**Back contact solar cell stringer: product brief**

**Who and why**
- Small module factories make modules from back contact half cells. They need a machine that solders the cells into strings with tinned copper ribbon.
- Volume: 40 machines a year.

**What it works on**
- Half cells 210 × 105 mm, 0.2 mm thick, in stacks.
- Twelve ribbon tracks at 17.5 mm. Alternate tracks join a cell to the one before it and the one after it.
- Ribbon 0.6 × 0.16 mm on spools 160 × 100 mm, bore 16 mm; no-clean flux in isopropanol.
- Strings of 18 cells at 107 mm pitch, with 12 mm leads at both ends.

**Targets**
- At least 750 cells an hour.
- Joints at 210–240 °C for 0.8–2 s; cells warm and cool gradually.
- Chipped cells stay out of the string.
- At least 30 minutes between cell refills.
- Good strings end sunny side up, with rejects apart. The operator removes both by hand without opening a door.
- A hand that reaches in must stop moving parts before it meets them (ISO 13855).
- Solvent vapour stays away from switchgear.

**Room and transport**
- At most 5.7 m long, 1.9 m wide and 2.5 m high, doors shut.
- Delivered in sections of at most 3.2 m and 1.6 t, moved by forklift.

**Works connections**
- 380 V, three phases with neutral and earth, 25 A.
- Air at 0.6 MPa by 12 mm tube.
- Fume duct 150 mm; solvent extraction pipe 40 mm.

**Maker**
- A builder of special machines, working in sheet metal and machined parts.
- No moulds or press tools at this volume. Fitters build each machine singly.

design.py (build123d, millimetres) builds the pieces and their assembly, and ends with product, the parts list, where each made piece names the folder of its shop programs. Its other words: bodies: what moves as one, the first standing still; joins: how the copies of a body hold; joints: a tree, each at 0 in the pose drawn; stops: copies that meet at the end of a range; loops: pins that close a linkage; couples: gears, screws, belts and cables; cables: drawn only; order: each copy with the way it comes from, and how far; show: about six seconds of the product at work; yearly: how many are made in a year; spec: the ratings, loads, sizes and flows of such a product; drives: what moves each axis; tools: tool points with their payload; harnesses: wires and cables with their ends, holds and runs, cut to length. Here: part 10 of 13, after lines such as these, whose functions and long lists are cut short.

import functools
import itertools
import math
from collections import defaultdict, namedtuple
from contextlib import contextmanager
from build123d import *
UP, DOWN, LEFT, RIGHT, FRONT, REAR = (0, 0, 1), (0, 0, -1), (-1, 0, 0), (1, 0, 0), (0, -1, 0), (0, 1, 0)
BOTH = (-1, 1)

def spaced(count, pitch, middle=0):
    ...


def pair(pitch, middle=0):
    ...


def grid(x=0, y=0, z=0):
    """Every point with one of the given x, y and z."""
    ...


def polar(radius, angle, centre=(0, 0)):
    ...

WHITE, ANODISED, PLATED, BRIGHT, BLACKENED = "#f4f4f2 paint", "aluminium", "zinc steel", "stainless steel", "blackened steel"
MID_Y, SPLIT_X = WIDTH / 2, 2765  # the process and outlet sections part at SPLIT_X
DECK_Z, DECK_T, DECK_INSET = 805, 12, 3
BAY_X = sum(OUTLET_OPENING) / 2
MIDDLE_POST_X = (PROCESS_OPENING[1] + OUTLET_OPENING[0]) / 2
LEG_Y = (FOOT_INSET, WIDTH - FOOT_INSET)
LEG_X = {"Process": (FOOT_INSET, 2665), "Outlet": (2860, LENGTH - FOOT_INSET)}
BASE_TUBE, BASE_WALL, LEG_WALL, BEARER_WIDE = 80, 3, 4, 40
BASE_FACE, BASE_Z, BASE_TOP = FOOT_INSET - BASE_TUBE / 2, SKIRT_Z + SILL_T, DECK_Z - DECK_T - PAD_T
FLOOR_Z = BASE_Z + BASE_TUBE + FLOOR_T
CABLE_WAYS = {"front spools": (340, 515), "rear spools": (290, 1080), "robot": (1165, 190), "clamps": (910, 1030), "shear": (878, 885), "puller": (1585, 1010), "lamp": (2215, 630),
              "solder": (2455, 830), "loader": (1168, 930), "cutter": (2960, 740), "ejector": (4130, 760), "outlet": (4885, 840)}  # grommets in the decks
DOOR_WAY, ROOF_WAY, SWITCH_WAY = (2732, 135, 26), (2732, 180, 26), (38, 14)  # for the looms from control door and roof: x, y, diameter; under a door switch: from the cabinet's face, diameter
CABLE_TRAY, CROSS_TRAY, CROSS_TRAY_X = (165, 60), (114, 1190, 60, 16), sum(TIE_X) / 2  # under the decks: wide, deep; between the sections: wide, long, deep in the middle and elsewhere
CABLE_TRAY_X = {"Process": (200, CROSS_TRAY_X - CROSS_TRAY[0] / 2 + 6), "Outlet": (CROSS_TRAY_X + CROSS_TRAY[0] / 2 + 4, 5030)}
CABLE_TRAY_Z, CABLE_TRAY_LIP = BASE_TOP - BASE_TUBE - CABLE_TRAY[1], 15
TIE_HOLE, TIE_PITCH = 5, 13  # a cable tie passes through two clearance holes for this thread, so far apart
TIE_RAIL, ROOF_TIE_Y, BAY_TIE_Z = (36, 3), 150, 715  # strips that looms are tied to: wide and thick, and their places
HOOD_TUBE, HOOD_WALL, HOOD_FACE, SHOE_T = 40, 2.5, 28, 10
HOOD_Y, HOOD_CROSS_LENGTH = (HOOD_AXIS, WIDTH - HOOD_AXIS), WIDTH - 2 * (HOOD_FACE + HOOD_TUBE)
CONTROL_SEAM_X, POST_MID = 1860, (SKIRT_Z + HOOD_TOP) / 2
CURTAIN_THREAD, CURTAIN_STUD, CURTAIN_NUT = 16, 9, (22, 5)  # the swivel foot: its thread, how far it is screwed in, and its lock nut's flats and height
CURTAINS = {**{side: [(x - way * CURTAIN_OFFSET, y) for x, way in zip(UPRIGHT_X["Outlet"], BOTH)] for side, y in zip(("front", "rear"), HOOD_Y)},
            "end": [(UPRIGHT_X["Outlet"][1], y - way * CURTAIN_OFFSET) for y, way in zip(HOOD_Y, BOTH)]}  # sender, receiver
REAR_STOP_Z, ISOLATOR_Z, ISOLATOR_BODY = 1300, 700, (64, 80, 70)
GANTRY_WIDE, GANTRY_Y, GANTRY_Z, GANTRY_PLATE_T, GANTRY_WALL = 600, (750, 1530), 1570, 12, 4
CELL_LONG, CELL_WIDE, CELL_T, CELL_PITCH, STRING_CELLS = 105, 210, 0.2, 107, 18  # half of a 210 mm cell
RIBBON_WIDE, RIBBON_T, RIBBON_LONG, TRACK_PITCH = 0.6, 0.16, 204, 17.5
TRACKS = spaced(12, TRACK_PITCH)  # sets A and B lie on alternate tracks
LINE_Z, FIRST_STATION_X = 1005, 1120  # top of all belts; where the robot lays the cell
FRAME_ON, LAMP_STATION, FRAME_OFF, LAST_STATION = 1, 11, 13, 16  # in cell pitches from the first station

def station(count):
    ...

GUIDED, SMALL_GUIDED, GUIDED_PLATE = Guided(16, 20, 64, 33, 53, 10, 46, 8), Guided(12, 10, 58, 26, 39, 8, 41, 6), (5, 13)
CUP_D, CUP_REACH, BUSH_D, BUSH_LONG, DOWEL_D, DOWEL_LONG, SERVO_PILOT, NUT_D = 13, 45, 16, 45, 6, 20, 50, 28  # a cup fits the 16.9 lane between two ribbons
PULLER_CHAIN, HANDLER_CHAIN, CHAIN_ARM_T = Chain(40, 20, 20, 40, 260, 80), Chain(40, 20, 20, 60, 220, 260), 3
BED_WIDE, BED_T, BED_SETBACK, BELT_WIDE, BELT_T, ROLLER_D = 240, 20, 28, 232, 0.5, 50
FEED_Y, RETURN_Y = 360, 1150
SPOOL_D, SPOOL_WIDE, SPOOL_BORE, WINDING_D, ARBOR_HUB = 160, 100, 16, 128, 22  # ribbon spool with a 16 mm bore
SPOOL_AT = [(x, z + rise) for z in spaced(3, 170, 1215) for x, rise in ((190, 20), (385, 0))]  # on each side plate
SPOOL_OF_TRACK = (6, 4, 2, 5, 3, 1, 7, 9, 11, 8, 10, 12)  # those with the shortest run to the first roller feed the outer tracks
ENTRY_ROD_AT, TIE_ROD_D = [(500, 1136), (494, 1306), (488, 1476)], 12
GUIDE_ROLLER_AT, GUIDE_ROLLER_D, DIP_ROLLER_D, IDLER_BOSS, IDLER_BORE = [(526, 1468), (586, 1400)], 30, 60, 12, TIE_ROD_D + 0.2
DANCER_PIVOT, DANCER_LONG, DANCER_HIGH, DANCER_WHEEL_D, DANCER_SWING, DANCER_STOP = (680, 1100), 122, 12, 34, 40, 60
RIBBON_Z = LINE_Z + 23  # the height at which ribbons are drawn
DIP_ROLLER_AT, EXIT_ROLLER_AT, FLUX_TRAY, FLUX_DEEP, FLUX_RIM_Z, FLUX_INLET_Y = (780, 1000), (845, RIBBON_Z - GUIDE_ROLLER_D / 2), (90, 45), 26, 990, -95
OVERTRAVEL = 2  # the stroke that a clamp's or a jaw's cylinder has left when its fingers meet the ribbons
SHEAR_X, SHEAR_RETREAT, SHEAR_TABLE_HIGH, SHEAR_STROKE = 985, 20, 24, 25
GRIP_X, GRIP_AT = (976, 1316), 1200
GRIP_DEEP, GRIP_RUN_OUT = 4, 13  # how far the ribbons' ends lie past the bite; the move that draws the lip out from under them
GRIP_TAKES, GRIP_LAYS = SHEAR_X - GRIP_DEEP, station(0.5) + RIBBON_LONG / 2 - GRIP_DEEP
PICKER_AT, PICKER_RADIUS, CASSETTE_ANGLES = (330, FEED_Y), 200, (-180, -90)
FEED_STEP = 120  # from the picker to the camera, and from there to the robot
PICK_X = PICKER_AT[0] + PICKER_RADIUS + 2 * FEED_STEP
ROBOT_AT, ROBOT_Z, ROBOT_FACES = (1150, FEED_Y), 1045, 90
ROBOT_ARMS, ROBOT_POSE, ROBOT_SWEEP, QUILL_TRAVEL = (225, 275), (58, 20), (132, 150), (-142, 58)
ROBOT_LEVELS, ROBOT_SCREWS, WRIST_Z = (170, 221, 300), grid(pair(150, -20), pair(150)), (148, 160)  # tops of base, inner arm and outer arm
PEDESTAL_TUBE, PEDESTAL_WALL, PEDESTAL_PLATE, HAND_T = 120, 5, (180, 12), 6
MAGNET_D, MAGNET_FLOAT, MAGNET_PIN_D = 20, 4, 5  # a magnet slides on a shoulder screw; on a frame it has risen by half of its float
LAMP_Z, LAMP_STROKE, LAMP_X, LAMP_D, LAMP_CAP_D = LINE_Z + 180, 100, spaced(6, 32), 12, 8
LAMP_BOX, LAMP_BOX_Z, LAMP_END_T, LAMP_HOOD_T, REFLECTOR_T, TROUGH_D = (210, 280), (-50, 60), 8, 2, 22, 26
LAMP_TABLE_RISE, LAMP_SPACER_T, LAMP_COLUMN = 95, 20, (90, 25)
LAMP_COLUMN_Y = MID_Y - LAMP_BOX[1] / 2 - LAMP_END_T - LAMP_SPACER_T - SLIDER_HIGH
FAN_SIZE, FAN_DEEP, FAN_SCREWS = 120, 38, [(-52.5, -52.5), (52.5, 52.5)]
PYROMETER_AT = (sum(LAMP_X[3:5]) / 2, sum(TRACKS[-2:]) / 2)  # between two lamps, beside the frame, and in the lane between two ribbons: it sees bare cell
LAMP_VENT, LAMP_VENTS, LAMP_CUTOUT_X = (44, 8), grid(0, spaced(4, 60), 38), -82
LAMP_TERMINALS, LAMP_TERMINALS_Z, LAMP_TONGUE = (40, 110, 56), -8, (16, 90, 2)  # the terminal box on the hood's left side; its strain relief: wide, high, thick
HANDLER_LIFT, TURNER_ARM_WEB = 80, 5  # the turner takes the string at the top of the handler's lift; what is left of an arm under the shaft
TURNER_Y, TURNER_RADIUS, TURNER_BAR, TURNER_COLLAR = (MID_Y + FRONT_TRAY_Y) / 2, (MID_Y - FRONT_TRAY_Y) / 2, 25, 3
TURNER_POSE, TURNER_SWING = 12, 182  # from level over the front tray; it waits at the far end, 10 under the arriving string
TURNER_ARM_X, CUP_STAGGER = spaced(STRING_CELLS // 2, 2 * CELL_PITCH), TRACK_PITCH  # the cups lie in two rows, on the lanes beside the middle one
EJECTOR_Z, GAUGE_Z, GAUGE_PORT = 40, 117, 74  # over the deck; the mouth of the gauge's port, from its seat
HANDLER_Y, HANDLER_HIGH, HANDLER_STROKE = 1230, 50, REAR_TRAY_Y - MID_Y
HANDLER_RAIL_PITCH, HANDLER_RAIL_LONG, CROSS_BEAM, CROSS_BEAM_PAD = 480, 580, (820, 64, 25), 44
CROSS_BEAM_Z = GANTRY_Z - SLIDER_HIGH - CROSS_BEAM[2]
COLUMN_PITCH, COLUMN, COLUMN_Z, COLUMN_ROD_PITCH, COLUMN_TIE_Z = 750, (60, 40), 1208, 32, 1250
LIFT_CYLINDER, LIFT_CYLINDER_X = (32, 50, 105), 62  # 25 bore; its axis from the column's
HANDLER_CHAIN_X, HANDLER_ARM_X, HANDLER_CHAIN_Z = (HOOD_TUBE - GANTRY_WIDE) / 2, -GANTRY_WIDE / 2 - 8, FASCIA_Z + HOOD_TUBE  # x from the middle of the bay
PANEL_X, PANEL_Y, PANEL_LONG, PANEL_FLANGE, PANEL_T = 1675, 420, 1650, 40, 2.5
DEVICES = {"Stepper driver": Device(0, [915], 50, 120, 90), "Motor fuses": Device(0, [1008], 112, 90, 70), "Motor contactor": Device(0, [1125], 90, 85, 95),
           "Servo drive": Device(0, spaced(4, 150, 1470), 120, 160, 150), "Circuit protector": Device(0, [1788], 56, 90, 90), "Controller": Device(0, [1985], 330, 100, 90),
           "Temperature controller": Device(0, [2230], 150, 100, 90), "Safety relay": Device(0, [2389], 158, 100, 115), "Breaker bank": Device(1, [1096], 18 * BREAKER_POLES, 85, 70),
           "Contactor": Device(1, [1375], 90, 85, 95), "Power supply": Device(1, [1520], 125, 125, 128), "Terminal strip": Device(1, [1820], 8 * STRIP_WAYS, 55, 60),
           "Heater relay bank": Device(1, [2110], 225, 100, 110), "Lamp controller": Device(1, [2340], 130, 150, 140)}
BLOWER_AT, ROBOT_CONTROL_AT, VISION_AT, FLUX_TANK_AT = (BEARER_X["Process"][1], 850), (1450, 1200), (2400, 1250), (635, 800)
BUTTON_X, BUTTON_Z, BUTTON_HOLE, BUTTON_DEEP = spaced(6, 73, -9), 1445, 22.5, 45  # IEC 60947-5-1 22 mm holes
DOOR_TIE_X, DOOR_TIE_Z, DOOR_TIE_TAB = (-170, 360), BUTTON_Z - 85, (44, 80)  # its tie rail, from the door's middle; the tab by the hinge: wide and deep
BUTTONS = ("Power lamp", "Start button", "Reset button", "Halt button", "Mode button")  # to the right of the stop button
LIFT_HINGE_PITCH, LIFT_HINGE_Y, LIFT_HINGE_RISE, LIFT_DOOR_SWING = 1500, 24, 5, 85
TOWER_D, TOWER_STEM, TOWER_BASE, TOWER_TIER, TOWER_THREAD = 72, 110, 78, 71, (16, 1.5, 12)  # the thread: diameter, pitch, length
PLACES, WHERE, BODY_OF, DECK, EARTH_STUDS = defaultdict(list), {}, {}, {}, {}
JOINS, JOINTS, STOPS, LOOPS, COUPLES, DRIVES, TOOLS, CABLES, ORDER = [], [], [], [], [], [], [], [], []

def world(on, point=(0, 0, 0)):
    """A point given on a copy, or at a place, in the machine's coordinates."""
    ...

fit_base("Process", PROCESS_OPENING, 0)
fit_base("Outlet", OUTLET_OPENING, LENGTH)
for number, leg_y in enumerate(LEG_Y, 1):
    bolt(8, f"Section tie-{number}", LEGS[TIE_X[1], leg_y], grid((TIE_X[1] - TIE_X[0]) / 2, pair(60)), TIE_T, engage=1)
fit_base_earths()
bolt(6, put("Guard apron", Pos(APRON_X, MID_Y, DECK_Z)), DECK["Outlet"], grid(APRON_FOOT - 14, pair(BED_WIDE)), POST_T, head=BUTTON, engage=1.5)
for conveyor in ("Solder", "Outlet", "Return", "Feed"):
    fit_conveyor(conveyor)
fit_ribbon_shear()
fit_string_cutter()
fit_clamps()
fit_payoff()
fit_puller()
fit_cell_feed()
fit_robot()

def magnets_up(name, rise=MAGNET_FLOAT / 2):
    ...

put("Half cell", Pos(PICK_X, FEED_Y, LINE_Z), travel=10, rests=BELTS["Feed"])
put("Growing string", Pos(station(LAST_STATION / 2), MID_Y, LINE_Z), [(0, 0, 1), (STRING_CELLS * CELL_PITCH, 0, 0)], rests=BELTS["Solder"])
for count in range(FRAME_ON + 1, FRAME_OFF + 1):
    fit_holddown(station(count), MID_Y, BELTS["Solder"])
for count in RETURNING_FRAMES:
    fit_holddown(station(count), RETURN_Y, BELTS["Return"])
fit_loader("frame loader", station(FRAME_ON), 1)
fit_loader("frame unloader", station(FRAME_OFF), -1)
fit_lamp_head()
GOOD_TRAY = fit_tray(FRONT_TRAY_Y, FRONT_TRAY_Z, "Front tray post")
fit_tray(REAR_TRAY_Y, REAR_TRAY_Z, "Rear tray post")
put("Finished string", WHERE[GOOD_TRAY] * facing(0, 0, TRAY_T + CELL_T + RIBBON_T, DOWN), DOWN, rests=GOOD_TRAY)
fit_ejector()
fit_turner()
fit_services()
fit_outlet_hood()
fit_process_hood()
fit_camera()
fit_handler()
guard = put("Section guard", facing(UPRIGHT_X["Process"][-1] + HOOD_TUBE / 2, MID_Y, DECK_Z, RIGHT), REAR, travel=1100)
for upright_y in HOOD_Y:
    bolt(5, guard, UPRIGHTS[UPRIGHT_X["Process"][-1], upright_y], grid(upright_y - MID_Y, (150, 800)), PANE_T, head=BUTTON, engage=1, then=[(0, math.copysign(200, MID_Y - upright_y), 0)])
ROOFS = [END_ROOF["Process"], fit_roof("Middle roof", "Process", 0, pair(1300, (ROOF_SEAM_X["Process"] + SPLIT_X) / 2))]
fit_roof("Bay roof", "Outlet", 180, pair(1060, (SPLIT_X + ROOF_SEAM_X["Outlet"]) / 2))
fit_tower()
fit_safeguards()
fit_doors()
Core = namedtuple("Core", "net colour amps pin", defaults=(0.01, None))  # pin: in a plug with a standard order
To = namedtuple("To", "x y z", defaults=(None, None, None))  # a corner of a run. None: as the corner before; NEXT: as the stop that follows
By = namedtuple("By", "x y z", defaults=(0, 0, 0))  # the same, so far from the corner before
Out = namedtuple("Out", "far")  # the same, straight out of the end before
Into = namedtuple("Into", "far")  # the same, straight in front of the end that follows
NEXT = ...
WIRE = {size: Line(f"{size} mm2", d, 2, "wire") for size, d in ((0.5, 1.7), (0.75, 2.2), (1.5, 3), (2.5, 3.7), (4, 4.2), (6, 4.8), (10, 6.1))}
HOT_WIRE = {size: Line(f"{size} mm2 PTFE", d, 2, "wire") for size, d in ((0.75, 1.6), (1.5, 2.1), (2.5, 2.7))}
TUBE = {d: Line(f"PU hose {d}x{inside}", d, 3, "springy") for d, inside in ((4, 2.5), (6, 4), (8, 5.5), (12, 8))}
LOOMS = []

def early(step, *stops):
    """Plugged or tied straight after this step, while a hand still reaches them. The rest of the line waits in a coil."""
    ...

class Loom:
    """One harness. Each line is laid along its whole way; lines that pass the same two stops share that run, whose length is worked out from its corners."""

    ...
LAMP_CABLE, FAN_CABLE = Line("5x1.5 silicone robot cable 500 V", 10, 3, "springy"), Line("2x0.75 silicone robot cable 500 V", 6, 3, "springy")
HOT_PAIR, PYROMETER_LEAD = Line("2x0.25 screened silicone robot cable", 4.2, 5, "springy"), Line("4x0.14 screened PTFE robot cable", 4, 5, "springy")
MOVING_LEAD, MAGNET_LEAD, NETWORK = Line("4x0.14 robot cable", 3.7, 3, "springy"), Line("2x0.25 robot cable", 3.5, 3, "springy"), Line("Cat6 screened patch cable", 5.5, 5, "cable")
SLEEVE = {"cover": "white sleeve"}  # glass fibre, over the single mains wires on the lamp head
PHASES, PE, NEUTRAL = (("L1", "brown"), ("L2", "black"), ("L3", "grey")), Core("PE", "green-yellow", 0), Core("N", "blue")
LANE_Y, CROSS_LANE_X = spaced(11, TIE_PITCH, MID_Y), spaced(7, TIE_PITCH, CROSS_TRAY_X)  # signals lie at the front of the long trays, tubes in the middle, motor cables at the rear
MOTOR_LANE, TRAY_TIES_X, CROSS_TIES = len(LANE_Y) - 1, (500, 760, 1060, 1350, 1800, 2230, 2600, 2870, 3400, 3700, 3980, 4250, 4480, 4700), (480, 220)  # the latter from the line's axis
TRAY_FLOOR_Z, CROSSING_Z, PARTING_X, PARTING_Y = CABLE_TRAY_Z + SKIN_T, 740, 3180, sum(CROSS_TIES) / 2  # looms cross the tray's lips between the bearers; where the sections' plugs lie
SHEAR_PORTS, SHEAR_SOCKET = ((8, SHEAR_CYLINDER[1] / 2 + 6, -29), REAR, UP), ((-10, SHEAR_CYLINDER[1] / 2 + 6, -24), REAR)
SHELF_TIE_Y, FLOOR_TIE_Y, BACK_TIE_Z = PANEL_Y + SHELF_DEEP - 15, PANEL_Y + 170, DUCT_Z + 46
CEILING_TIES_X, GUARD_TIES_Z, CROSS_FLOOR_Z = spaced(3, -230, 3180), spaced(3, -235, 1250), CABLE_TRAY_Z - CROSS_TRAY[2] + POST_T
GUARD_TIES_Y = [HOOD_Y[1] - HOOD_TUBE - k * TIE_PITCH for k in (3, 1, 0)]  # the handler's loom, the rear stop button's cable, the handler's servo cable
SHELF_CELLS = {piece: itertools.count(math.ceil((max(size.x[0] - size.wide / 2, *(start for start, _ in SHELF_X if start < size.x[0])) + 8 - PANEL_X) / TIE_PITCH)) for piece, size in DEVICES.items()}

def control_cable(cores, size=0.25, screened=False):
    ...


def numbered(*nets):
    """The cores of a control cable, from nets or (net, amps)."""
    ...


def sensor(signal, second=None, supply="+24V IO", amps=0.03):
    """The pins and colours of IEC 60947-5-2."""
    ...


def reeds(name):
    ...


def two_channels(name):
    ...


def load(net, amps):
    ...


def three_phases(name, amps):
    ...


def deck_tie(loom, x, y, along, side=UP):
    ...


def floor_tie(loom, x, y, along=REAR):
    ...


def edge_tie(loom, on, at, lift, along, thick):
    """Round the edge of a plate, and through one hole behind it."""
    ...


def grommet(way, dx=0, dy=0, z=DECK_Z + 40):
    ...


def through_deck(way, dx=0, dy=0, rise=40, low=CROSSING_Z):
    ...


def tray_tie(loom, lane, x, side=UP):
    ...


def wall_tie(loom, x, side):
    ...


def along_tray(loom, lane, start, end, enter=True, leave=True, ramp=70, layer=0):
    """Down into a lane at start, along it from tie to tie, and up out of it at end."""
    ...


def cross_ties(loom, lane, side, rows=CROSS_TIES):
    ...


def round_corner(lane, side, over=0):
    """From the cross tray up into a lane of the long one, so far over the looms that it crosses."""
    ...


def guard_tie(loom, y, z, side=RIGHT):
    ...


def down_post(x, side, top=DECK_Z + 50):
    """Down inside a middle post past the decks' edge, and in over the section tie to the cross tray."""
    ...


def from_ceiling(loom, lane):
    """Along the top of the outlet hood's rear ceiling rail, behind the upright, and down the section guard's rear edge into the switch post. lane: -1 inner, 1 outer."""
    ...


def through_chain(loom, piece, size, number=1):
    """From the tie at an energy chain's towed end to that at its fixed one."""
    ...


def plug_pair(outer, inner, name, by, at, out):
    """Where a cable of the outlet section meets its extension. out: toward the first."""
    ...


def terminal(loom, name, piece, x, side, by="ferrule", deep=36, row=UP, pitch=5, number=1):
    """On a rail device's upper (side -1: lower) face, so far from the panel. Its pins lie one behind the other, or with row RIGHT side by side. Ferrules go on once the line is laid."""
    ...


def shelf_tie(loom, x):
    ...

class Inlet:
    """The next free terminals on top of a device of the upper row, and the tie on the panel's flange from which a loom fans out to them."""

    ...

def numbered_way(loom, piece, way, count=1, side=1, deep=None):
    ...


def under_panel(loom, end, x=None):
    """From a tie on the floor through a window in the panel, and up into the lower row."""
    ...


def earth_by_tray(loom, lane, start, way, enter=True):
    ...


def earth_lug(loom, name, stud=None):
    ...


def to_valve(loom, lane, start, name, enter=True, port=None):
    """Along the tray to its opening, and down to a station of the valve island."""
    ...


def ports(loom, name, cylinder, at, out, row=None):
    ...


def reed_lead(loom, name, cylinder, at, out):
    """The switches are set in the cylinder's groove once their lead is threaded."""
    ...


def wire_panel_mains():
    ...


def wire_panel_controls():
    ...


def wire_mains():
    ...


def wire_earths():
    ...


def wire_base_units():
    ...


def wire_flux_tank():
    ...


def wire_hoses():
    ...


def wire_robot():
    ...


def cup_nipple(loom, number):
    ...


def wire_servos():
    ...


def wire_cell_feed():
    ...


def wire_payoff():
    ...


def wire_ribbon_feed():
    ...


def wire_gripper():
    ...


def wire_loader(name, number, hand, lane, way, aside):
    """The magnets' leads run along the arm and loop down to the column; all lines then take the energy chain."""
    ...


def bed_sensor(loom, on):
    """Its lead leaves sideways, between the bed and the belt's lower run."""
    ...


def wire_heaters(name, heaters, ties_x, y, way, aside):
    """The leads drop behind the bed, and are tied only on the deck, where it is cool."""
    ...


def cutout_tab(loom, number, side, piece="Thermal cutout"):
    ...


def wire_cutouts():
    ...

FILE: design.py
def wire_lamp_head():
    loom, box, (deep, long, high) = Loom("Lamp head", "Earth stud-6"), "Lamp terminal box-1", LAMP_TERMINALS
    at_box = lambda name, at, out, pitch=2: loom.end(f"{name} at box", box, "screw", at, out, pitch=pitch)
    for k in range(len(LAMP_X)):
        for side, core in zip(BOTH, (Core(f"{PHASES[k // 2][0]} lamps", "white", 4.35), Core("N", "white", 4.35))):
            name = f"lamp {k + 1} {'LN'[side > 0]}"
            loom.lay(HOT_WIRE[1.5], [core], loom.end(name, f"Infrared lamp-{k + 1}", "lead", (0, side * (LAMP_BOX[1] / 2 + 22), 0), (0, side, 0)), SLEEVE, Out(8), To(z=NEXT), To(NEXT),
                     at_box(name, (-10 - 4 * k, side * long / 2, -6 - 3.5 * k), (0, side, 0)))
    top = lambda name, y: at_box(name, (-deep / 2, y, high / 2), UP)
    fan = [Core("L1 lamp fan", "brown", 0.1), NEUTRAL._replace(amps=0.1)]
    stall, cutout = numbered("lamp fan stalled", "+24V IO"), numbered("lamp cut-out 1", "lamp cut-out 2")
    loom.lay(HOT_WIRE[0.75], [*fan, *stall], loom.end("fan", "Lamp fan-1", "lead", (-FAN_SIZE / 2, -40, 12), LEFT, pitch=2), SLEEVE, To(NEXT), top("fan", -40))
    for side, core in zip(BOTH, cutout):
        loom.lay(HOT_WIRE[0.75], [core], cutout_tab(loom, 1, side, "Lamp cutout"), Out(7), To(y=NEXT), To(NEXT), top(core.net, 44 + 3 * side))
    loom.lay(HOT_WIRE[1.5], [PE], earth_lug(loom, "lamp head"), To(NEXT), To(y=NEXT), top("earth", -48))

    loom, (x, y, z) = Loom("Lamp loop"), world(box)
    column = [edge_tie(loom, "Lamp column-1", (station(LAMP_STATION) - LAMP_COLUMN[0] / 2, LAMP_COLUMN_Y - LAMP_COLUMN[1] / 2, at), LEFT, UP, LAMP_COLUMN[1]) for at in (LAMP_Z + 45, DECK_Z + 190)]
    way = [loom.tie_on(box, (-8 - LAMP_TONGUE[2], 0, high / 2 + LAMP_TONGUE[1] - 8), LEFT, UP), {"cover": "grey braid"}, To(z=LAMP_Z + 250), To(NEXT, NEXT), *column,  # glass braid
           By(z=-50), To(NEXT, NEXT, DECK_Z + 40), loom.hold(grommet("lamp", -5, -3, DECK_Z - DECK_T - 5), UP)]
    lamps, cores = terminal(loom, "lamps at panel", "Lamp controller", DEVICES["Lamp controller"].x[0], -1, deep=100, row=RIGHT, pitch=8), [*three_phases("lamps", 8.7), NEUTRAL._replace(amps=8.7), PE]
    (tie, _, *window), jacket = under_panel(loom, lamps), loom.loose_end("jacket", "strip", (lamps.at[0], FLOOR_TIE_Y - 70, FLOOR_Z + LAMP_CABLE.d / 2 + 0.5), FRONT)
    loom.lay(LAMP_CABLE, cores, top("lamps", 0), *way, By(z=-40), To(NEXT, NEXT, CABLE_TRAY_Z + 65), wall_tie(loom, x + 60, FRONT), By(z=-60), To(NEXT, z=FLOOR_Z + 120), To(z=NEXT), tie, jacket)
    core = WIRE[1.5]._replace(kind="1.5 mm2 silicone 600 V")
    loom.lay(core, cores[:-1], jacket, Out(20), *window)
    loom.lay(core, [PE], jacket, Out(20), *window[:-1], terminal(loom, "lamp earth at panel", "Lamp controller", lamps.at[0] + 28, -1, deep=116))
    loom.lay(FAN_CABLE, fan, top("fan supply", -14), *way, wall_tie(loom, x + 60, FRONT), By(z=-60), To(NEXT, FLOOR_TIE_Y + 90, FLOOR_Z + 100), To(z=NEXT), *under_panel(loom, numbered_way(loom, "Terminal strip", 35, 2, -1)))
    pyrometer = [loom.end("pyrometer", "Pyrometer-1", "lead", (0, 0, 30), UP, pitch=1), Out(30), By(-50, 10), By(-40, 0, -55),
                 loom.tie_on("Lamp hood-1", (LAMP_CUTOUT_X, PYROMETER_AT[1] + 10, LAMP_BOX_Z[1] + LAMP_HOOD_T), UP, RIGHT, LAMP_HOOD_T), To(x - deep + 6), To(y=NEXT, z=z + high / 2 + 35)]
    for line, cores, start, piece, low in ((HOT_PAIR, stall, [top("stall signal", 12)], "Controller", 12), (HOT_PAIR, cutout, [top("lamp cut-out", 20)], "Safety relay", 12),
                                           (PYROMETER_LEAD, sensor("pyrometer+", "pyrometer-", "+24V pyrometer"), pyrometer, "Temperature controller", -35)):
        loom.lay(line, cores, *start, *way, To(z=CROSSING_Z + low), To(NEXT, SHELF_TIE_Y + 50, NEXT), *Inlet(loom, piece).to(start[0].name.removesuffix(" at box")))

# ---- Outlet bay
def wire_bay():
    loom, home, lane = Loom("Bay"), Loom("Bay extension"), 4
    control = Inlet(home, "Controller", 6, 2)

    def parted(line, cores, name, by, y, *way):
        plug, socket = plug_pair(loom, home, f"{name} joint", by, (PARTING_X, y, TRAY_FLOOR_Z + 10), RIGHT)
        loom.lay(line, cores, *way, By(-50), Into(50), plug)
        home.lay(line, cores, socket, Out(50), To(PARTING_X - 170, NEXT, NEXT), *control.by_tray(lane, PARTING_X, name, False))

    start = CABLE_WAYS["ejector"][0]
    down = [To(NEXT, NEXT), loom.hold(grommet("ejector", 4, -3, DECK_Z + 5), UP), To(z=CROSSING_Z), To(y=NEXT, z=NEXT)]
    way = [*down, *along_tray(loom, lane, start, PARTING_X, False, False)]
    channels = [(f"{name} {word}", 0.04) for name in ("handler", "turner") for word in ("suck", "blow-off", "vacuum")]
    parted(control_cable(8), numbered(channels[0], ("+24V IO", 0.05), *channels[1:5], ("0V", 0.2), channels[5]), "ejector", "M12 8", LANE_Y[lane] + 15,
           loom.end("ejector", "String ejector-1", "M12 8", (30, 20, 72), REAR, after="String ejector-1"), Out(35), *way)
    parted(control_cable(3), sensor("turner gauge"), "gauge", "M8 3", LANE_Y[lane] - 10, loom.end("gauge", "Vacuum gauge-1", "M8 3", (13, 0, 40), RIGHT), Out(25), To(y=NEXT, z=NEXT),
           deck_tie(loom, start + 150, CABLE_WAYS["ejector"][1], RIGHT), By(-40), By(-50, 0, 40), *way)
    loom.lay(TUBE[8], 1, loom.end("ejector supply", "String ejector-1", "fitting", (70, 20, 14), REAR), Out(50), *down, *along_tray(loom, lane, start, PARTING_X, False, False), By(-60),
             To(PARTING_X + 60, z=TRAY_FLOOR_Z + 28), By(-120), To(PARTING_X - 170, NEXT, NEXT), *to_valve(loom, lane + 1, PARTING_X, "ejector", False))
    x, y = CABLE_WAYS["outlet"]
    parted(control_cable(3, 0.14), sensor("string there"), "string sensor", "M8 3", LANE_Y[lane] + 1.5, bed_sensor(loom, "String sensor-1"), Out(45), By(y=55), To(z=NEXT), deck_tie(loom, x - 74, y + 65, REAR), By(y=-20),
           *through_deck("outlet", -8), To(y=NEXT, z=NEXT), *along_tray(loom, lane, x, PARTING_X, False, False))
    way = [Out(25), To(NEXT, NEXT), home.hold(grommet("cutter", z=DECK_Z + 30), UP), To(z=CROSSING_Z), To(y=NEXT, z=NEXT), tray_tie(home, lane, TRAY_TIES_X[7])]
    ends = early("Shear cylinder-2", ports(home, "string cutter", "Shear cylinder-2", *SHEAR_PORTS), home.end("string cutter reeds", "Shear cylinder-2", "M8 4", *SHEAR_SOCKET))
    home.lay(TUBE[4], 2, ends[0], *way, *to_valve(home, lane, CROSS_TRAY_X, "string cutter", False))
    home.lay(control_cable(4, 0.14), reeds("string cutter"), ends[1], *way, *control.by_tray(lane, CROSS_TRAY_X, "string cutter", False))

    loom, lane, cross = Loom("String handler"), 7, 5
    beam, face, z = "Handler cross beam-1", HANDLER_Y + CROSS_BEAM[1] / 2, CROSS_BEAM_Z + CROSS_BEAM[2] / 2
    on_beam = [edge_tie(loom, beam, (BAY_X + x, face, z), REAR, RIGHT, CROSS_BEAM[2]) for x in (-COLUMN_PITCH / 2, -190, 90, COLUMN_PITCH / 2)]
    chain, down = through_chain(loom, "Handler chain", HANDLER_CHAIN), [*from_ceiling(loom, -1), *cross_ties(loom, cross, 1, CROSS_TIES[:1])]
    joist = loom.tie("Chain joist-1", (BAY_X + HANDLER_CHAIN_X, HOOD_Y[1] - 100, HANDLER_CHAIN_Z), UP, REAR, HOOD_WALL)
    way = [To(NEXT), By(z=45), To(y=NEXT, z=GANTRY_Z + 45), *(loom.tie("Handler chain arm-1", (BAY_X + HANDLER_ARM_X - CHAIN_ARM_T, HANDLER_Y, at), LEFT, UP, CHAIN_ARM_T) for at in pair(90, HANDLER_CHAIN_Z)),
           By(z=30), To(y=chain[0].at[1] + 45, z=NEXT), To(NEXT), *chain, joist, To(y=NEXT), *down]
    corner = cross_ties(loom, cross, 1, CROSS_TIES[1:])
    loom.lay(WIRE[6], [PE], earth_lug(loom, "Outlet hood"), Out(28), To(NEXT, joist.at[1] - 35, NEXT), joist, To(y=NEXT), *down, *corner, *round_corner(lane, 1), *earth_by_tray(loom, lane, CROSS_TRAY_X, 32, False))
    for number, ties in ((1, on_beam[:1]), (2, on_beam[:0:-1])):
        cylinder, side = f"Handler cylinder-{number}", BOTH[number == 1]
        out, y, up = (0, side, 0), side * LIFT_CYLINDER[1] / 2, [Out(36), By(z=80), To(y=NEXT, z=NEXT), *ties, *way]
        for count, name, end in ((2, "string lift", ports(loom, f"lift {number}", cylinder, (0, y, -55), out, UP)), (1, "rod locks", loom.end(f"rod lock {number}", cylinder, "fitting", (0, y, -8), out))):
            loom.lay(TUBE[4], count, end, *up, *corner, *round_corner(lane, 1), *to_valve(loom, lane, CROSS_TRAY_X, name, False))
        plug, socket = plug_pair(loom, home, f"lift {number} joint", "M8 4", (CROSS_LANE_X[4] - 3, MID_Y + PARTING_Y, CROSS_FLOOR_Z + 13 * number - 6), REAR)
        loom.lay(MOVING_LEAD, reeds(f"string lift {number}"), reed_lead(loom, f"lift {number}", cylinder, (0, y, 6 - LIFT_CYLINDER[2]), out), *up, plug)
        home.lay(control_cable(4, 0.14), reeds(f"string lift {number}"), socket, *cross_ties(home, 4, 1, CROSS_TIES[1:]), *round_corner(4, 1, 10), *control.by_tray(4, CROSS_TRAY_X, f"string lift {number}", False))
    loop = [By(z=35), By(50, 45, 30), To(BAY_X - 70, NEXT, COLUMN_TIE_Z + 70), To(z=NEXT)]
    loom.lay(TUBE[6], 1, loom.end("suction beam", "Tube fitting-1", "fitting", (0, 0, 18), UP, port=True), *loop, on_beam[1], *way, *corner, *round_corner(lane, 1), To(TRAY_TIES_X[7], z=NEXT),
             *along_tray(loom, lane, PARTING_X, start, False, False), To(start - 70), grommet("ejector", -9, 5, CROSSING_Z - 20), To(z=NEXT), Into(40), loom.end("handler vacuum", "String ejector-1", "fitting", (30, 20, 30), REAR))


def wire_turner():
    """A tube runs along the shaft, with a push-in branch piece at each arm. Its feed leaves along the shaft's back, which stays underneath, and twists."""
    loom, shaft, half, body = Loom("Turner", "@turner drive"), "Turner shaft-1", TURNER_BAR / 2, "string turner"
    tees = [loom.loose_end(f"branch {k}", "splice", world(shaft, (x - 50, -half - 4, 0)), RIGHT, body) for k, x in enumerate(TURNER_ARM_X, 1)]
    for k, (x, tee) in enumerate(zip(TURNER_ARM_X, tees)):
        arm = f"Turner arm-{k + 1}"
        if k:
            loom.lay(TUBE[6], 1, tees[k - 1], loom.tie_on(shaft, (x - 130, -half, 0), FRONT, RIGHT), tee)
        for number in (7 + 2 * k, 8 + 2 * k):
            loom.lay(TUBE[4], 1, tee, *(world(arm, point) for point in ((-24, -half - 4, 17), (-24, -60, 3), (-18, -105, -9), (0, -140, -6))), loom.tie_on(arm, (0, -170, 0), DOWN, REAR), world(arm, (0, -195, -5)), Into(22), cup_nipple(loom, number))
    x, ejector = TURNER_ARM_X[len(tees) // 2], "String ejector-1"
    over = [world(shaft, point) for point in ((x - 25, -half - 4, 0), (x, -half - 6, half + 7), (x + 40, half + 6, half + 7), (x + 70, half + 4, 0))]
    loom.lay(TUBE[6], 1, tees[len(tees) // 2], *over, *(loom.tie_on(shaft, (x + at, half, 0), REAR, RIGHT) for at in (110, 244)), By(125),
             To(y=NEXT, z=NEXT), loom.end("turner vacuum", ejector, "fitting", (90, 0, 12), RIGHT))
    loom.lay(TUBE[4], 1, loom.end("gauge port", ejector, "fitting", (50, 0, GAUGE_Z - EJECTOR_Z), RIGHT), loom.end("gauge", "Vacuum gauge-1", "fitting", (0, 0, GAUGE_PORT), UP, port=True))


# ---- Safeguards, operator's controls and camera
def wire_curtains():
    """Each curtain's own lead is threaded through the deck as it is screwed in, runs in beside the nearest leg, and there gets its plug."""
    loom, home, lane, under_rails = Loom("Light curtains"), Loom("Safety extension"), 0, BASE_TOP - BASE_TUBE - 15
    safety, inset, seats = Inlet(home, "Safety relay", 7, 3), BASE_TUBE / 2 + 25, iter(grid(PARTING_X, pair(15, LANE_Y[1] - 4), pair(15, TRAY_FLOOR_Z + 15)))
    for number, name in enumerate(CURTAINS, 1):
        for word in ("sender", "receiver"):
            lead = Loom(f"{name.capitalize()} {word} lead")
            end = lead.end(f"{name} {word}", f"Curtain {word}-{number}", "lead", (0, 0, -CURTAIN_STUD), DOWN, pitch=1)
            (x, y, _), side = end.at, BOTH[end.at[1] > MID_Y]
            cores = sensor(*((f"{name} OSSD 1", f"{name} OSSD 2") if word == "receiver" else (None, None)), "+24V safety", 0.17)
            line, inner_y = control_cable(len(cores), 0.25), LEG_Y[y > MID_Y] - side * inset
            if x > BAY_X:
                outer, inner = (on.tie_on("Bay tie rail-1", (0, side * at, TIE_RAIL[1]), UP, REAR, TIE_RAIL[1]) for on, at in ((lead, 500), (loom, 220)))
                plug, socket = plug_pair(lead, loom, f"{end.name} plug", "M8 4", (outer.at[0] + 7 * BOTH[name == "end"], MID_Y + side * 360, BAY_TIE_Z + 7), (0, side, 0))
                way = [*([To(y=inner_y), To(NEXT)] if name == "end" else [To(NEXT), To(y=inner_y)]), To(y=inner_y - side * 45, z=NEXT), outer, By(y=-30 * side), Into(30)]
                parting = plug_pair(loom, home, f"{end.name} joint", "M8 4", next(seats), RIGHT)
                loom.lay(line, cores, socket, Out(30), To(NEXT, MID_Y + side * 250, NEXT), inner, To(y=MID_Y + side * 110), *along_tray(loom, lane, inner.at[0] - 40, PARTING_X, leave=False), By(-50), Into(50), parting[0])
                home.lay(line, cores, parting[1], Out(50), To(PARTING_X - 170, NEXT, NEXT), *safety.by_tray(lane, PARTING_X, end.name, False))
            else:
                plug, socket = plug_pair(lead, home, f"{end.name} plug", "M8 4", (CROSS_LANE_X[-1], MID_Y + side * PARTING_Y, CROSS_FLOOR_Z + 6), (0, side, 0))
                way = [To(LEG_X["Outlet"][0] + inset), To(y=inner_y), To(NEXT), To(y=MID_Y + side * (CROSS_TIES[0] + 50), z=NEXT), *cross_ties(lead, -1, side, CROSS_TIES[:1])]
                home.lay(line, cores, socket, *cross_ties(home, -1, side, CROSS_TIES[1:]), *round_corner(lane, side, 15 * (side > 0)), *safety.by_tray(lane, CROSS_TRAY_X, end.name, False))
            plug.words["fitted_in_place"] = True
            lead.lay(line, cores, end, To(z=under_rails), *way, plug)
    home.lay(control_cable(4), two_channels("rear stop"), button_end(home, "Stop button base-1"), To(y=NEXT), *(guard_tie(home, GUARD_TIES_Y[1], z) for z in (REAR_STOP_Z - 110, GUARD_TIES_Z[2])),
             By(z=-15), To(MIDDLE_POST_X - 3, z=DECK_Z + 170), *down_post(MIDDLE_POST_X, 1), *cross_ties(home, 2, 1), *round_corner(lane, 1, 25), *safety.by_tray(lane, CROSS_TRAY_X, "rear stop", False))


def button_end(loom, on):
    return loom.end(on.rpartition("-")[0].lower(), on, "screw", (0, 0, -BUTTON_DEEP), DOWN, pitch=5)


def wire_door_switches():
    """Each cable is plugged in from below, through the deck, and passes under the base's top rail."""
    loom, lane, under_rails = Loom("Door switches", None), 0, BASE_TOP - BASE_TUBE - 15
    safety = Inlet(loom, "Safety relay", len(PLACES["Door switch"]), 2)
    for number in range(1, len(PLACES["Door switch"]) + 1):
        name = f"door {number}"
        end = loom.end(name, f"Door switch-{number}", "M8 4", (0, SWITCH_WAY[0], 0), DOWN, after=f"Door switch-{number}")
        x, side = end.at[0], BOTH[end.at[1] > MID_Y]
        up = [To(y=LEG_Y[side > 0] - side * 65), To(NEXT, LEG_Y[side > 0] - side * 95, NEXT)]
        if x < LEG_X["Process"][0]:  # straight into the tray's end
            way = [By(60), To(CABLE_TRAY_X["Process"][0] - 20, LANE_Y[lane] + 6 * (side > 0), TRAY_FLOOR_Z + 12), *safety.by_tray(lane, x, name, False)]
        elif side > 0:
            x -= 30 * (x < CONTROL_SEAM_X)
            way = [*up, *(deck_tie(loom, x, at, REAR, DOWN) for at in (LEG_Y[1] - 170, RETURN_Y - 50)), By(y=-60), To(y=LANE_Y[-1] + 60, z=CROSSING_Z + 25), *safety.by_tray(lane, x, name)]
        elif x < CONTROL_SEAM_X:
            x = PANEL_X + TIE_PITCH * next(SHELF_CELLS["Stepper driver"])
            way = [up[0], To(NEXT, PANEL_Y - 30, NEXT), shelf_tie(loom, x), By(y=60), To(y=LANE_Y[0] - 50, z=CROSSING_Z), *safety.by_tray(lane, x, name)]
        else:  # from the front, straight to the relay
            way = [up[0], To(y=NEXT, z=NEXT), *(deck_tie(loom, at, LEG_Y[0] + 110, RIGHT, DOWN) for at in (x + 60, safety.x - 60)), To(NEXT), To(y=NEXT, z=CROSSING_Z),
                   terminal(loom, f"{name} at panel", "Safety relay", next(safety.columns), 1, deep=70)]
        loom.lay(control_cable(4), two_channels(name), end, To(z=under_rails), *way)


def wire_control_door():
    loom, lane, rail, (x, y, _) = Loom("Control door", None), 2, "Door tie rail-1", DOOR_WAY
    control, network, safety = Inlet(loom, "Controller", 6, 2), Inlet(loom, "Controller"), Inlet(loom, "Safety relay")
    ties = [loom.tie_on(rail, (at, TIE_RAIL[0] / 2 + 2, 0), UP, RIGHT, TIE_RAIL[1]) for at in (*(at + 45 for at in BUTTON_X[1:-1:2]), BUTTON_X[-1] + 90)]
    tab = loom.tie_on(rail, (DOOR_TIE_X[1] - DOOR_TIE_TAB[0] / 2, DOOR_TIE_TAB[1] - 12, 0), UP, REAR, TIE_RAIL[1])
    loop = [To(NEXT), tab, {"cover": "spiral"}, By(y=170), By(z=-220), To(NEXT, NEXT, DECK_Z + 220), guard_tie(loom, y, DECK_Z + 130, LEFT), {"cover": "spiral"}, By(z=-35), To(x, z=DECK_Z + 30),
            To(z=CROSSING_Z - 40), To(NEXT, MID_Y - CROSS_TIES[0] - 50, NEXT), *cross_ties(loom, 2, -1, CROSS_TIES[:1]), To(y=MID_Y - CROSS_TIES[1]), *round_corner(lane, -1, 12)]

    def lay(line, cores, end, out, *home):
        onward = [tie for tie in ties if tie.at[0] > end.at[0] + 30]
        loom.lay(line._replace(kind=f"{line.kind} flex", form=line.form.replace("cable", "springy")), cores, end, Out(out), *[By(z=-1.6 * out)] * (line.form != "wire"), To(y=NEXT, z=NEXT), *onward, *loop, *home)

    lay(control_cable(4), two_channels("front stop"), button_end(loom, "Stop button base-2"), 25, *safety.by_tray(lane, CROSS_TRAY_X, "front stop", False))
    for piece in BUTTONS:
        name = piece.lower()
        lay(control_cable(2), numbered((name, 0.02), ("0V" if "lamp" in name else "+24V IO", 0.02)), button_end(loom, f"{piece}-1"), 25, *control.by_tray(lane, CROSS_TRAY_X, name, False))
    lay(control_cable(2, 0.5), load("+24V screen", 1.1), loom.end("screen supply", "Screen case-1", "pluggable 5.08 2", (20, -80, -36), DOWN), 25, *control.by_tray(lane, CROSS_TRAY_X, "screen supply", False))
    lay(NETWORK, 1, loom.end("screen network", "Screen case-1", "RJ45", (128, -50, -36), DOWN), 40, *network.by_tray(lane, CROSS_TRAY_X, "screen network", False, by="RJ45"))
    lay(WIRE[4], [PE], earth_lug(loom, "door", "Door earth stud-1"), 30, *earth_by_tray(loom, lane, CROSS_TRAY_X, 34, False))


def wire_roof():
    loom, lane, computer = Loom("Camera and tower"), 1, "Vision computer-1"
    ties = [loom.tie_on("Roof tie rail-1", (x, 0, 0), DOWN, RIGHT, TIE_RAIL[1]) for x in spaced(7, 315, 1725)]
    way = [To(z=GUARD_TIES_Z[0] + 230), To(NEXT, NEXT, GUARD_TIES_Z[0] + 90), *(guard_tie(loom, ROOF_WAY[1], z, LEFT) for z in GUARD_TIES_Z), {"cover": "spiral"}, To(ROOF_WAY[0] + 2, z=CROSSING_Z),
           To(NEXT, z=NEXT), *cross_ties(loom, 4, -1, CROSS_TIES[:1]), To(y=MID_Y - CROSS_TIES[1]), *round_corner(lane, -1)]
    x = VISION_AT[0] + 60
    drop = [*along_tray(loom, lane, CROSS_TRAY_X, x + 40, False), To(y=NEXT), wall_tie(loom, x + 40, REAR), To(z=NEXT), floor_tie(loom, x + 40, 960), By(y=40), Into(40)]
    for line, cores, name, on, by, at, socket in ((NETWORK, 1, "camera data", "Camera-1", "RJ45", (0, 7, 21), ("RJ45", 30)),
                                                  (control_cable(3), sensor("camera trigger", None, "+24V camera", 0.2), "camera supply", "Camera-1", "M8 3", (0, -8, 21), ("M8 3", 65)),
                                                  (control_cable(2, 0.5), load("camera light", 0.85), "light", "Camera light-1", "lead", (0, -75, 0), ("M12 4", 100))):
        loom.lay(line, cores, loom.end(name, on, by, at, UP), To(z=NEXT), To(y=NEXT), *ties, To(NEXT), *way, *drop, loom.end(f"{name} at computer", computer, socket[0], (socket[1], -90, 45), FRONT))
    tiers = numbered(*((f"tower {word}", 0.06) for word in ("red", "yellow", "green", "buzzer")), ("0V", 0.25))
    loom.lay(control_cable(5), tiers, loom.end("tower", "Tower base-1", "M8 5", (0, 0, -TOWER_THREAD[2]), DOWN), *way, *Inlet(loom, "Controller").by_tray(lane, CROSS_TRAY_X, "tower", False))

    loom, lane, x = Loom("Vision link"), 3, VISION_AT[0] - 60
    up = [Out(40), To(NEXT, 1010, NEXT), floor_tie(loom, x, 960), To(y=NEXT), wall_tie(loom, x, REAR), To(z=CROSSING_Z)]
    loom.lay(NETWORK, 1, loom.end("vision network", computer, "RJ45", (-40, -90, 45), FRONT), *up, *Inlet(loom, "Controller").by_tray(lane, x, "vision network", by="RJ45"))
    loom.lay(control_cable(2, 0.75), load("+24V vision", 3.5), loom.end("vision supply", computer, "pluggable 5.08 2", (-80, -90, 45), FRONT), *up, *Inlet(loom, "Circuit protector", 1, 3, -5).by_tray(lane, x, "vision supply"))


# The looms take the panel's terminals from left to right in this order.
for wire in (wire_panel_mains, wire_panel_controls, wire_mains, wire_earths, wire_servos, wire_door_switches, wire_base_units, wire_hoses, wire_cell_feed, wire_payoff, wire_flux_tank,
             wire_ribbon_feed, wire_gripper, wire_robot, wire_cutouts):
    wire()
wire_loader("frame loader", 1, 1, 3, "loader", (0, 0))
wire_heaters("Preheat plates", range(1, 5), (1300, 1440, 1700, 1980), 1008, "puller", (-5, -8))
wire_lamp_head()
wire_heaters("Solder and cooling plates", range(5, 11), (2290, 2390, 2495), 985, "solder", (-8, 5))
wire_loader("frame unloader", 2, -1, 6, "solder", (0, -9))
for wire in (wire_bay, wire_turner, wire_curtains, wire_control_door, wire_roof):
    wire()
HARNESSES = [loom.finished() for loom in LOOMS]


# ---- Ribbons
def located(point):
    """A point is (x, y, z) on the frame, or (body, (x, y, z))."""
    return (point[0], Vector(point[1])) if isinstance(point[0], str) else ("frame", Vector(point))


def cable(d, finish, points, bend):
    """Straight runs, joined by arcs of the bend's radius."""
    stations = [located(point) for point in points]
    stations = [s for s, before in zip(stations, [None, *stations]) if not before or (s[1] - before[1]).length > 1]
    legs = [end - start for (_, start), (_, end) in zip(stations, stations[1:])]
    wanted = [0, *(bend * math.tan(math.radians(min(a.get_angle(b), 150) / 2)) for a, b in zip(legs, legs[1:])), 0]
    share = [0.97 * leg.length / max(a + b, 0.97 * leg.length) for leg, a, b in zip(legs, wanted, wanted[1:])]  # two bends share a short run
    through = [(*stations[0], legs[0])]
    for k, (body, corner) in enumerate(stations[1:-1]):
        back = wanted[k + 1] * min(share[k:k + 2])
        through += [(body, corner + leg.normalized() * side * back, leg) for leg, side in zip(legs[k:], BOTH if back > 0.5 else [0])]
    through.append((*stations[-1], legs[-1]))
    CABLES.append({"d": d, "finish": finish, "through": [[body, [round(v, 2) for v in point], [round(v, 4) for v in way.normalized()]] for body, point, way in through]})


def round_wheel(centre, radius, start, end):
    """The corners of a run that turns from one slope to another on a circle, which lies to its right if the radius is positive."""
    count = math.ceil(abs(end - start) / 45)
    turn = (end - start) / count
    return [polar(radius / math.cos(math.radians(turn / 2)), slope + 90, centre) for slope in spaced(count, turn, (start + end) / 2)]


def thread_ribbons():
    """Each runs from its spool under an entry rod, over a roller, round its dancer, through the flux and the clamps to the shear."""
    over = GUIDE_ROLLER_D / 2 + RIBBON_T
    for number, (track, spool) in enumerate(zip(TRACKS, SPOOL_OF_TRACK), 1):
        seat, start_y, y = (spool - 1) % len(SPOOL_AT), world(f"Ribbon spool-{spool}")[1], MID_Y + track
        wheels = [(SPOOL_AT[seat], WINDING_D / 2), (ENTRY_ROD_AT[seat // 2], -TIE_ROD_D / 2 - RIBBON_T), (GUIDE_ROLLER_AT[0], over),
                  ((DANCER_PIVOT[0] - DANCER_LONG, DANCER_PIVOT[1]), -DANCER_WHEEL_D / 2 - RIBBON_T), (GUIDE_ROLLER_AT[1], over),
                  (DIP_ROLLER_AT, -DIP_ROLLER_D / 2 - RIBBON_T), (EXIT_ROLLER_AT, over), ((SHEAR_X, RIBBON_Z), RIBBON_T / 2)]
        slopes = [math.degrees(math.atan2(b[1] - a[1], b[0] - a[0]) + math.asin((to - off) / math.dist(a, b))) for (a, off), (b, to) in zip(wheels, wheels[1:])]
        first, second = (math.dist(wheels[k][0], wheels[k + 1][0]) for k in range(2))
        x, z = polar(WINDING_D / 2, slopes[0] + 90, SPOOL_AT[seat])
        points = [(x, start_y, z)]
        for k, wheel in enumerate(wheels[1:-1]):
            on, at = f"dancer {number}" if k == 2 else "frame", y if k else (start_y * second + y * first) / (first + second)
            points += [(on, (x, at, z)) for x, z in round_wheel(*wheel, *slopes[k:k + 2])]
        cable(RIBBON_WIDE, PLATED, [*points, (SHEAR_X, y, RIBBON_Z + RIBBON_T / 2)], DIP_ROLLER_D / 2)


thread_ribbons()


def robot_over(x, y, quill=0):
    """The robot's joint values that put the hand square over a point."""
    (inner, outer), dx, dy = ROBOT_ARMS, x - ROBOT_AT[0], y - ROBOT_AT[1]
    elbow = math.acos((dx * dx + dy * dy - inner ** 2 - outer ** 2) / (2 * inner * outer))
    shoulder = math.atan2(dy, dx) - math.atan2(outer * math.sin(elbow), inner + outer * math.cos(elbow))
    turns = [round(math.degrees(angle) - now, 1) for angle, now in zip((shoulder, elbow), ROBOT_POSE)]
    return {"robot shoulder": turns[0], "robot elbow": turns[1], "robot wrist": -round(sum(turns), 1), "robot quill": quill}


def rolled(length, d=ROLLER_D + BELT_T):
    """The degrees that a roller turns while so much belt or ribbon passes."""
    return round(math.degrees(2 * length / d))


def on_frame(name, down=True):
    """A frame handler's joint values with its magnets on a frame, or lifted."""
    return {f"{name} lift": -GUIDED.stroke * down, **magnets_up(name, MAGNET_FLOAT / 2 * down)}


INDEX = rolled(CELL_PITCH)
QUILL_DOWN = math.ceil(LINE_Z + CELL_T + RIBBON_T + CUP_REACH + HAND_T - ROBOT_Z - WRIST_Z[0])
ROBOT_CLEAR = (1050, 560)
SET_A = range(1, len(TRACKS), 2)
OVER_BELT, TURNER_WAITS, TURNER_TAKES = MID_Y - HANDLER_Y, TURNER_SWING - TURNER_POSE, 180 - TURNER_POSE

SHOW = [{"move": move, "seconds": seconds} for seconds, move in (
    (0.8, {"front lift door": LIFT_DOOR_SWING, **robot_over(*ROBOT_CLEAR), "picker": CASSETTE_ANGLES[0], "ribbon puller": GRIP_LAYS + GRIP_RUN_OUT - GRIP_AT, "string handler": OVER_BELT, "lamp lift": LAMP_STROKE, "feed belt": rolled(FEED_STEP)}),
    (0.5, {**robot_over(PICK_X, FEED_Y), "picker lift": -GUIDED.stroke, "string lift": HANDLER_HIGH}),
    (0.4, {"robot quill": QUILL_DOWN, "picker lift": 0, "string lift": HANDLER_HIGH - HANDLER_LIFT}),
    (0.3, {"robot quill": 0, "picker": CASSETTE_ANGLES[1], "string handler": OVER_BELT + 110}),
    (0.4, {**robot_over(*ROBOT_CLEAR), "picker": 0, "string handler": OVER_BELT + 260, "string turner": 64, "stack lift 1": 5}),
    (0.3, {**robot_over(FIRST_STATION_X, MID_Y), "picker lift": -GUIDED.stroke, "string turner": 117}),
    (0.3, {"robot quill": QUILL_DOWN, "picker lift": 0, "string turner": TURNER_WAITS, **on_frame("frame loader")}),
    (0.3, {"robot quill": QUILL_TRAVEL[1], "shear retreat": SHEAR_RETREAT, "string handler": OVER_BELT + 150, **on_frame("frame loader", False)}),
    (0.4, {"ribbon puller": GRIP_TAKES - GRIP_AT, "string handler": OVER_BELT, "lamp lift": 0}),
    (0.2, {"jaw a": SMALL_GUIDED.stroke - OVERTRAVEL, "clamp a": OVERTRAVEL - GUIDED.stroke, "string turner": TURNER_TAKES}),
    (0.5, {"ribbon puller": GRIP_TAKES + RIBBON_LONG - GRIP_AT, "shear retreat": 0, "frame unloader": MID_Y - RETURN_Y, **{f"dancer {k}": DANCER_SWING - 10 for k in SET_A},
           "guide roller 2": rolled(RIBBON_LONG, GUIDE_ROLLER_D), "dip roller": -rolled(RIBBON_LONG, DIP_ROLLER_D), "exit roller": rolled(RIBBON_LONG, GUIDE_ROLLER_D), "string turner": TURNER_WAITS}),
    (0.2, {"clamp a": 0, "ribbon shear": SHEAR_STROKE, **on_frame("frame unloader"), "string handler": OVER_BELT + 100}),
    (0.3, {"ribbon shear": 0, "ribbon puller": GRIP_LAYS - GRIP_AT, **on_frame("frame unloader", False), "guide roller 1": rolled(RIBBON_LONG, GUIDE_ROLLER_D),
           **{f"dancer {k}": 0 for k in SET_A}, **{f"spool {k}": 180 * BOTH[k <= len(SPOOL_AT)] for k in SPOOL_OF_TRACK[::2]}, "string handler": OVER_BELT + 260}),
    (0.5, {"gripper lift": GUIDED.stroke, "frame loader": MID_Y - RETURN_Y, "frame unloader": 0, "string turner": 100}),
    (0.2, {**on_frame("frame loader"), "string cutter": SHEAR_STROKE, "string turner": 80}),
    (0.1, {"jaw a": 0, "string turner": 70}),
    (0.1, {"ribbon puller": GRIP_LAYS + GRIP_RUN_OUT - GRIP_AT, "string turner": 60}),
    (0.2, {**on_frame("frame loader", False), "gripper lift": 0, "string cutter": 0, "string turner": 40}),
    (0.5, {"frame loader": 0, "solder belt": INDEX, "outlet belt": INDEX, "return belt": INDEX, "string handler": 0, "string turner": -TURNER_POSE}),
)]
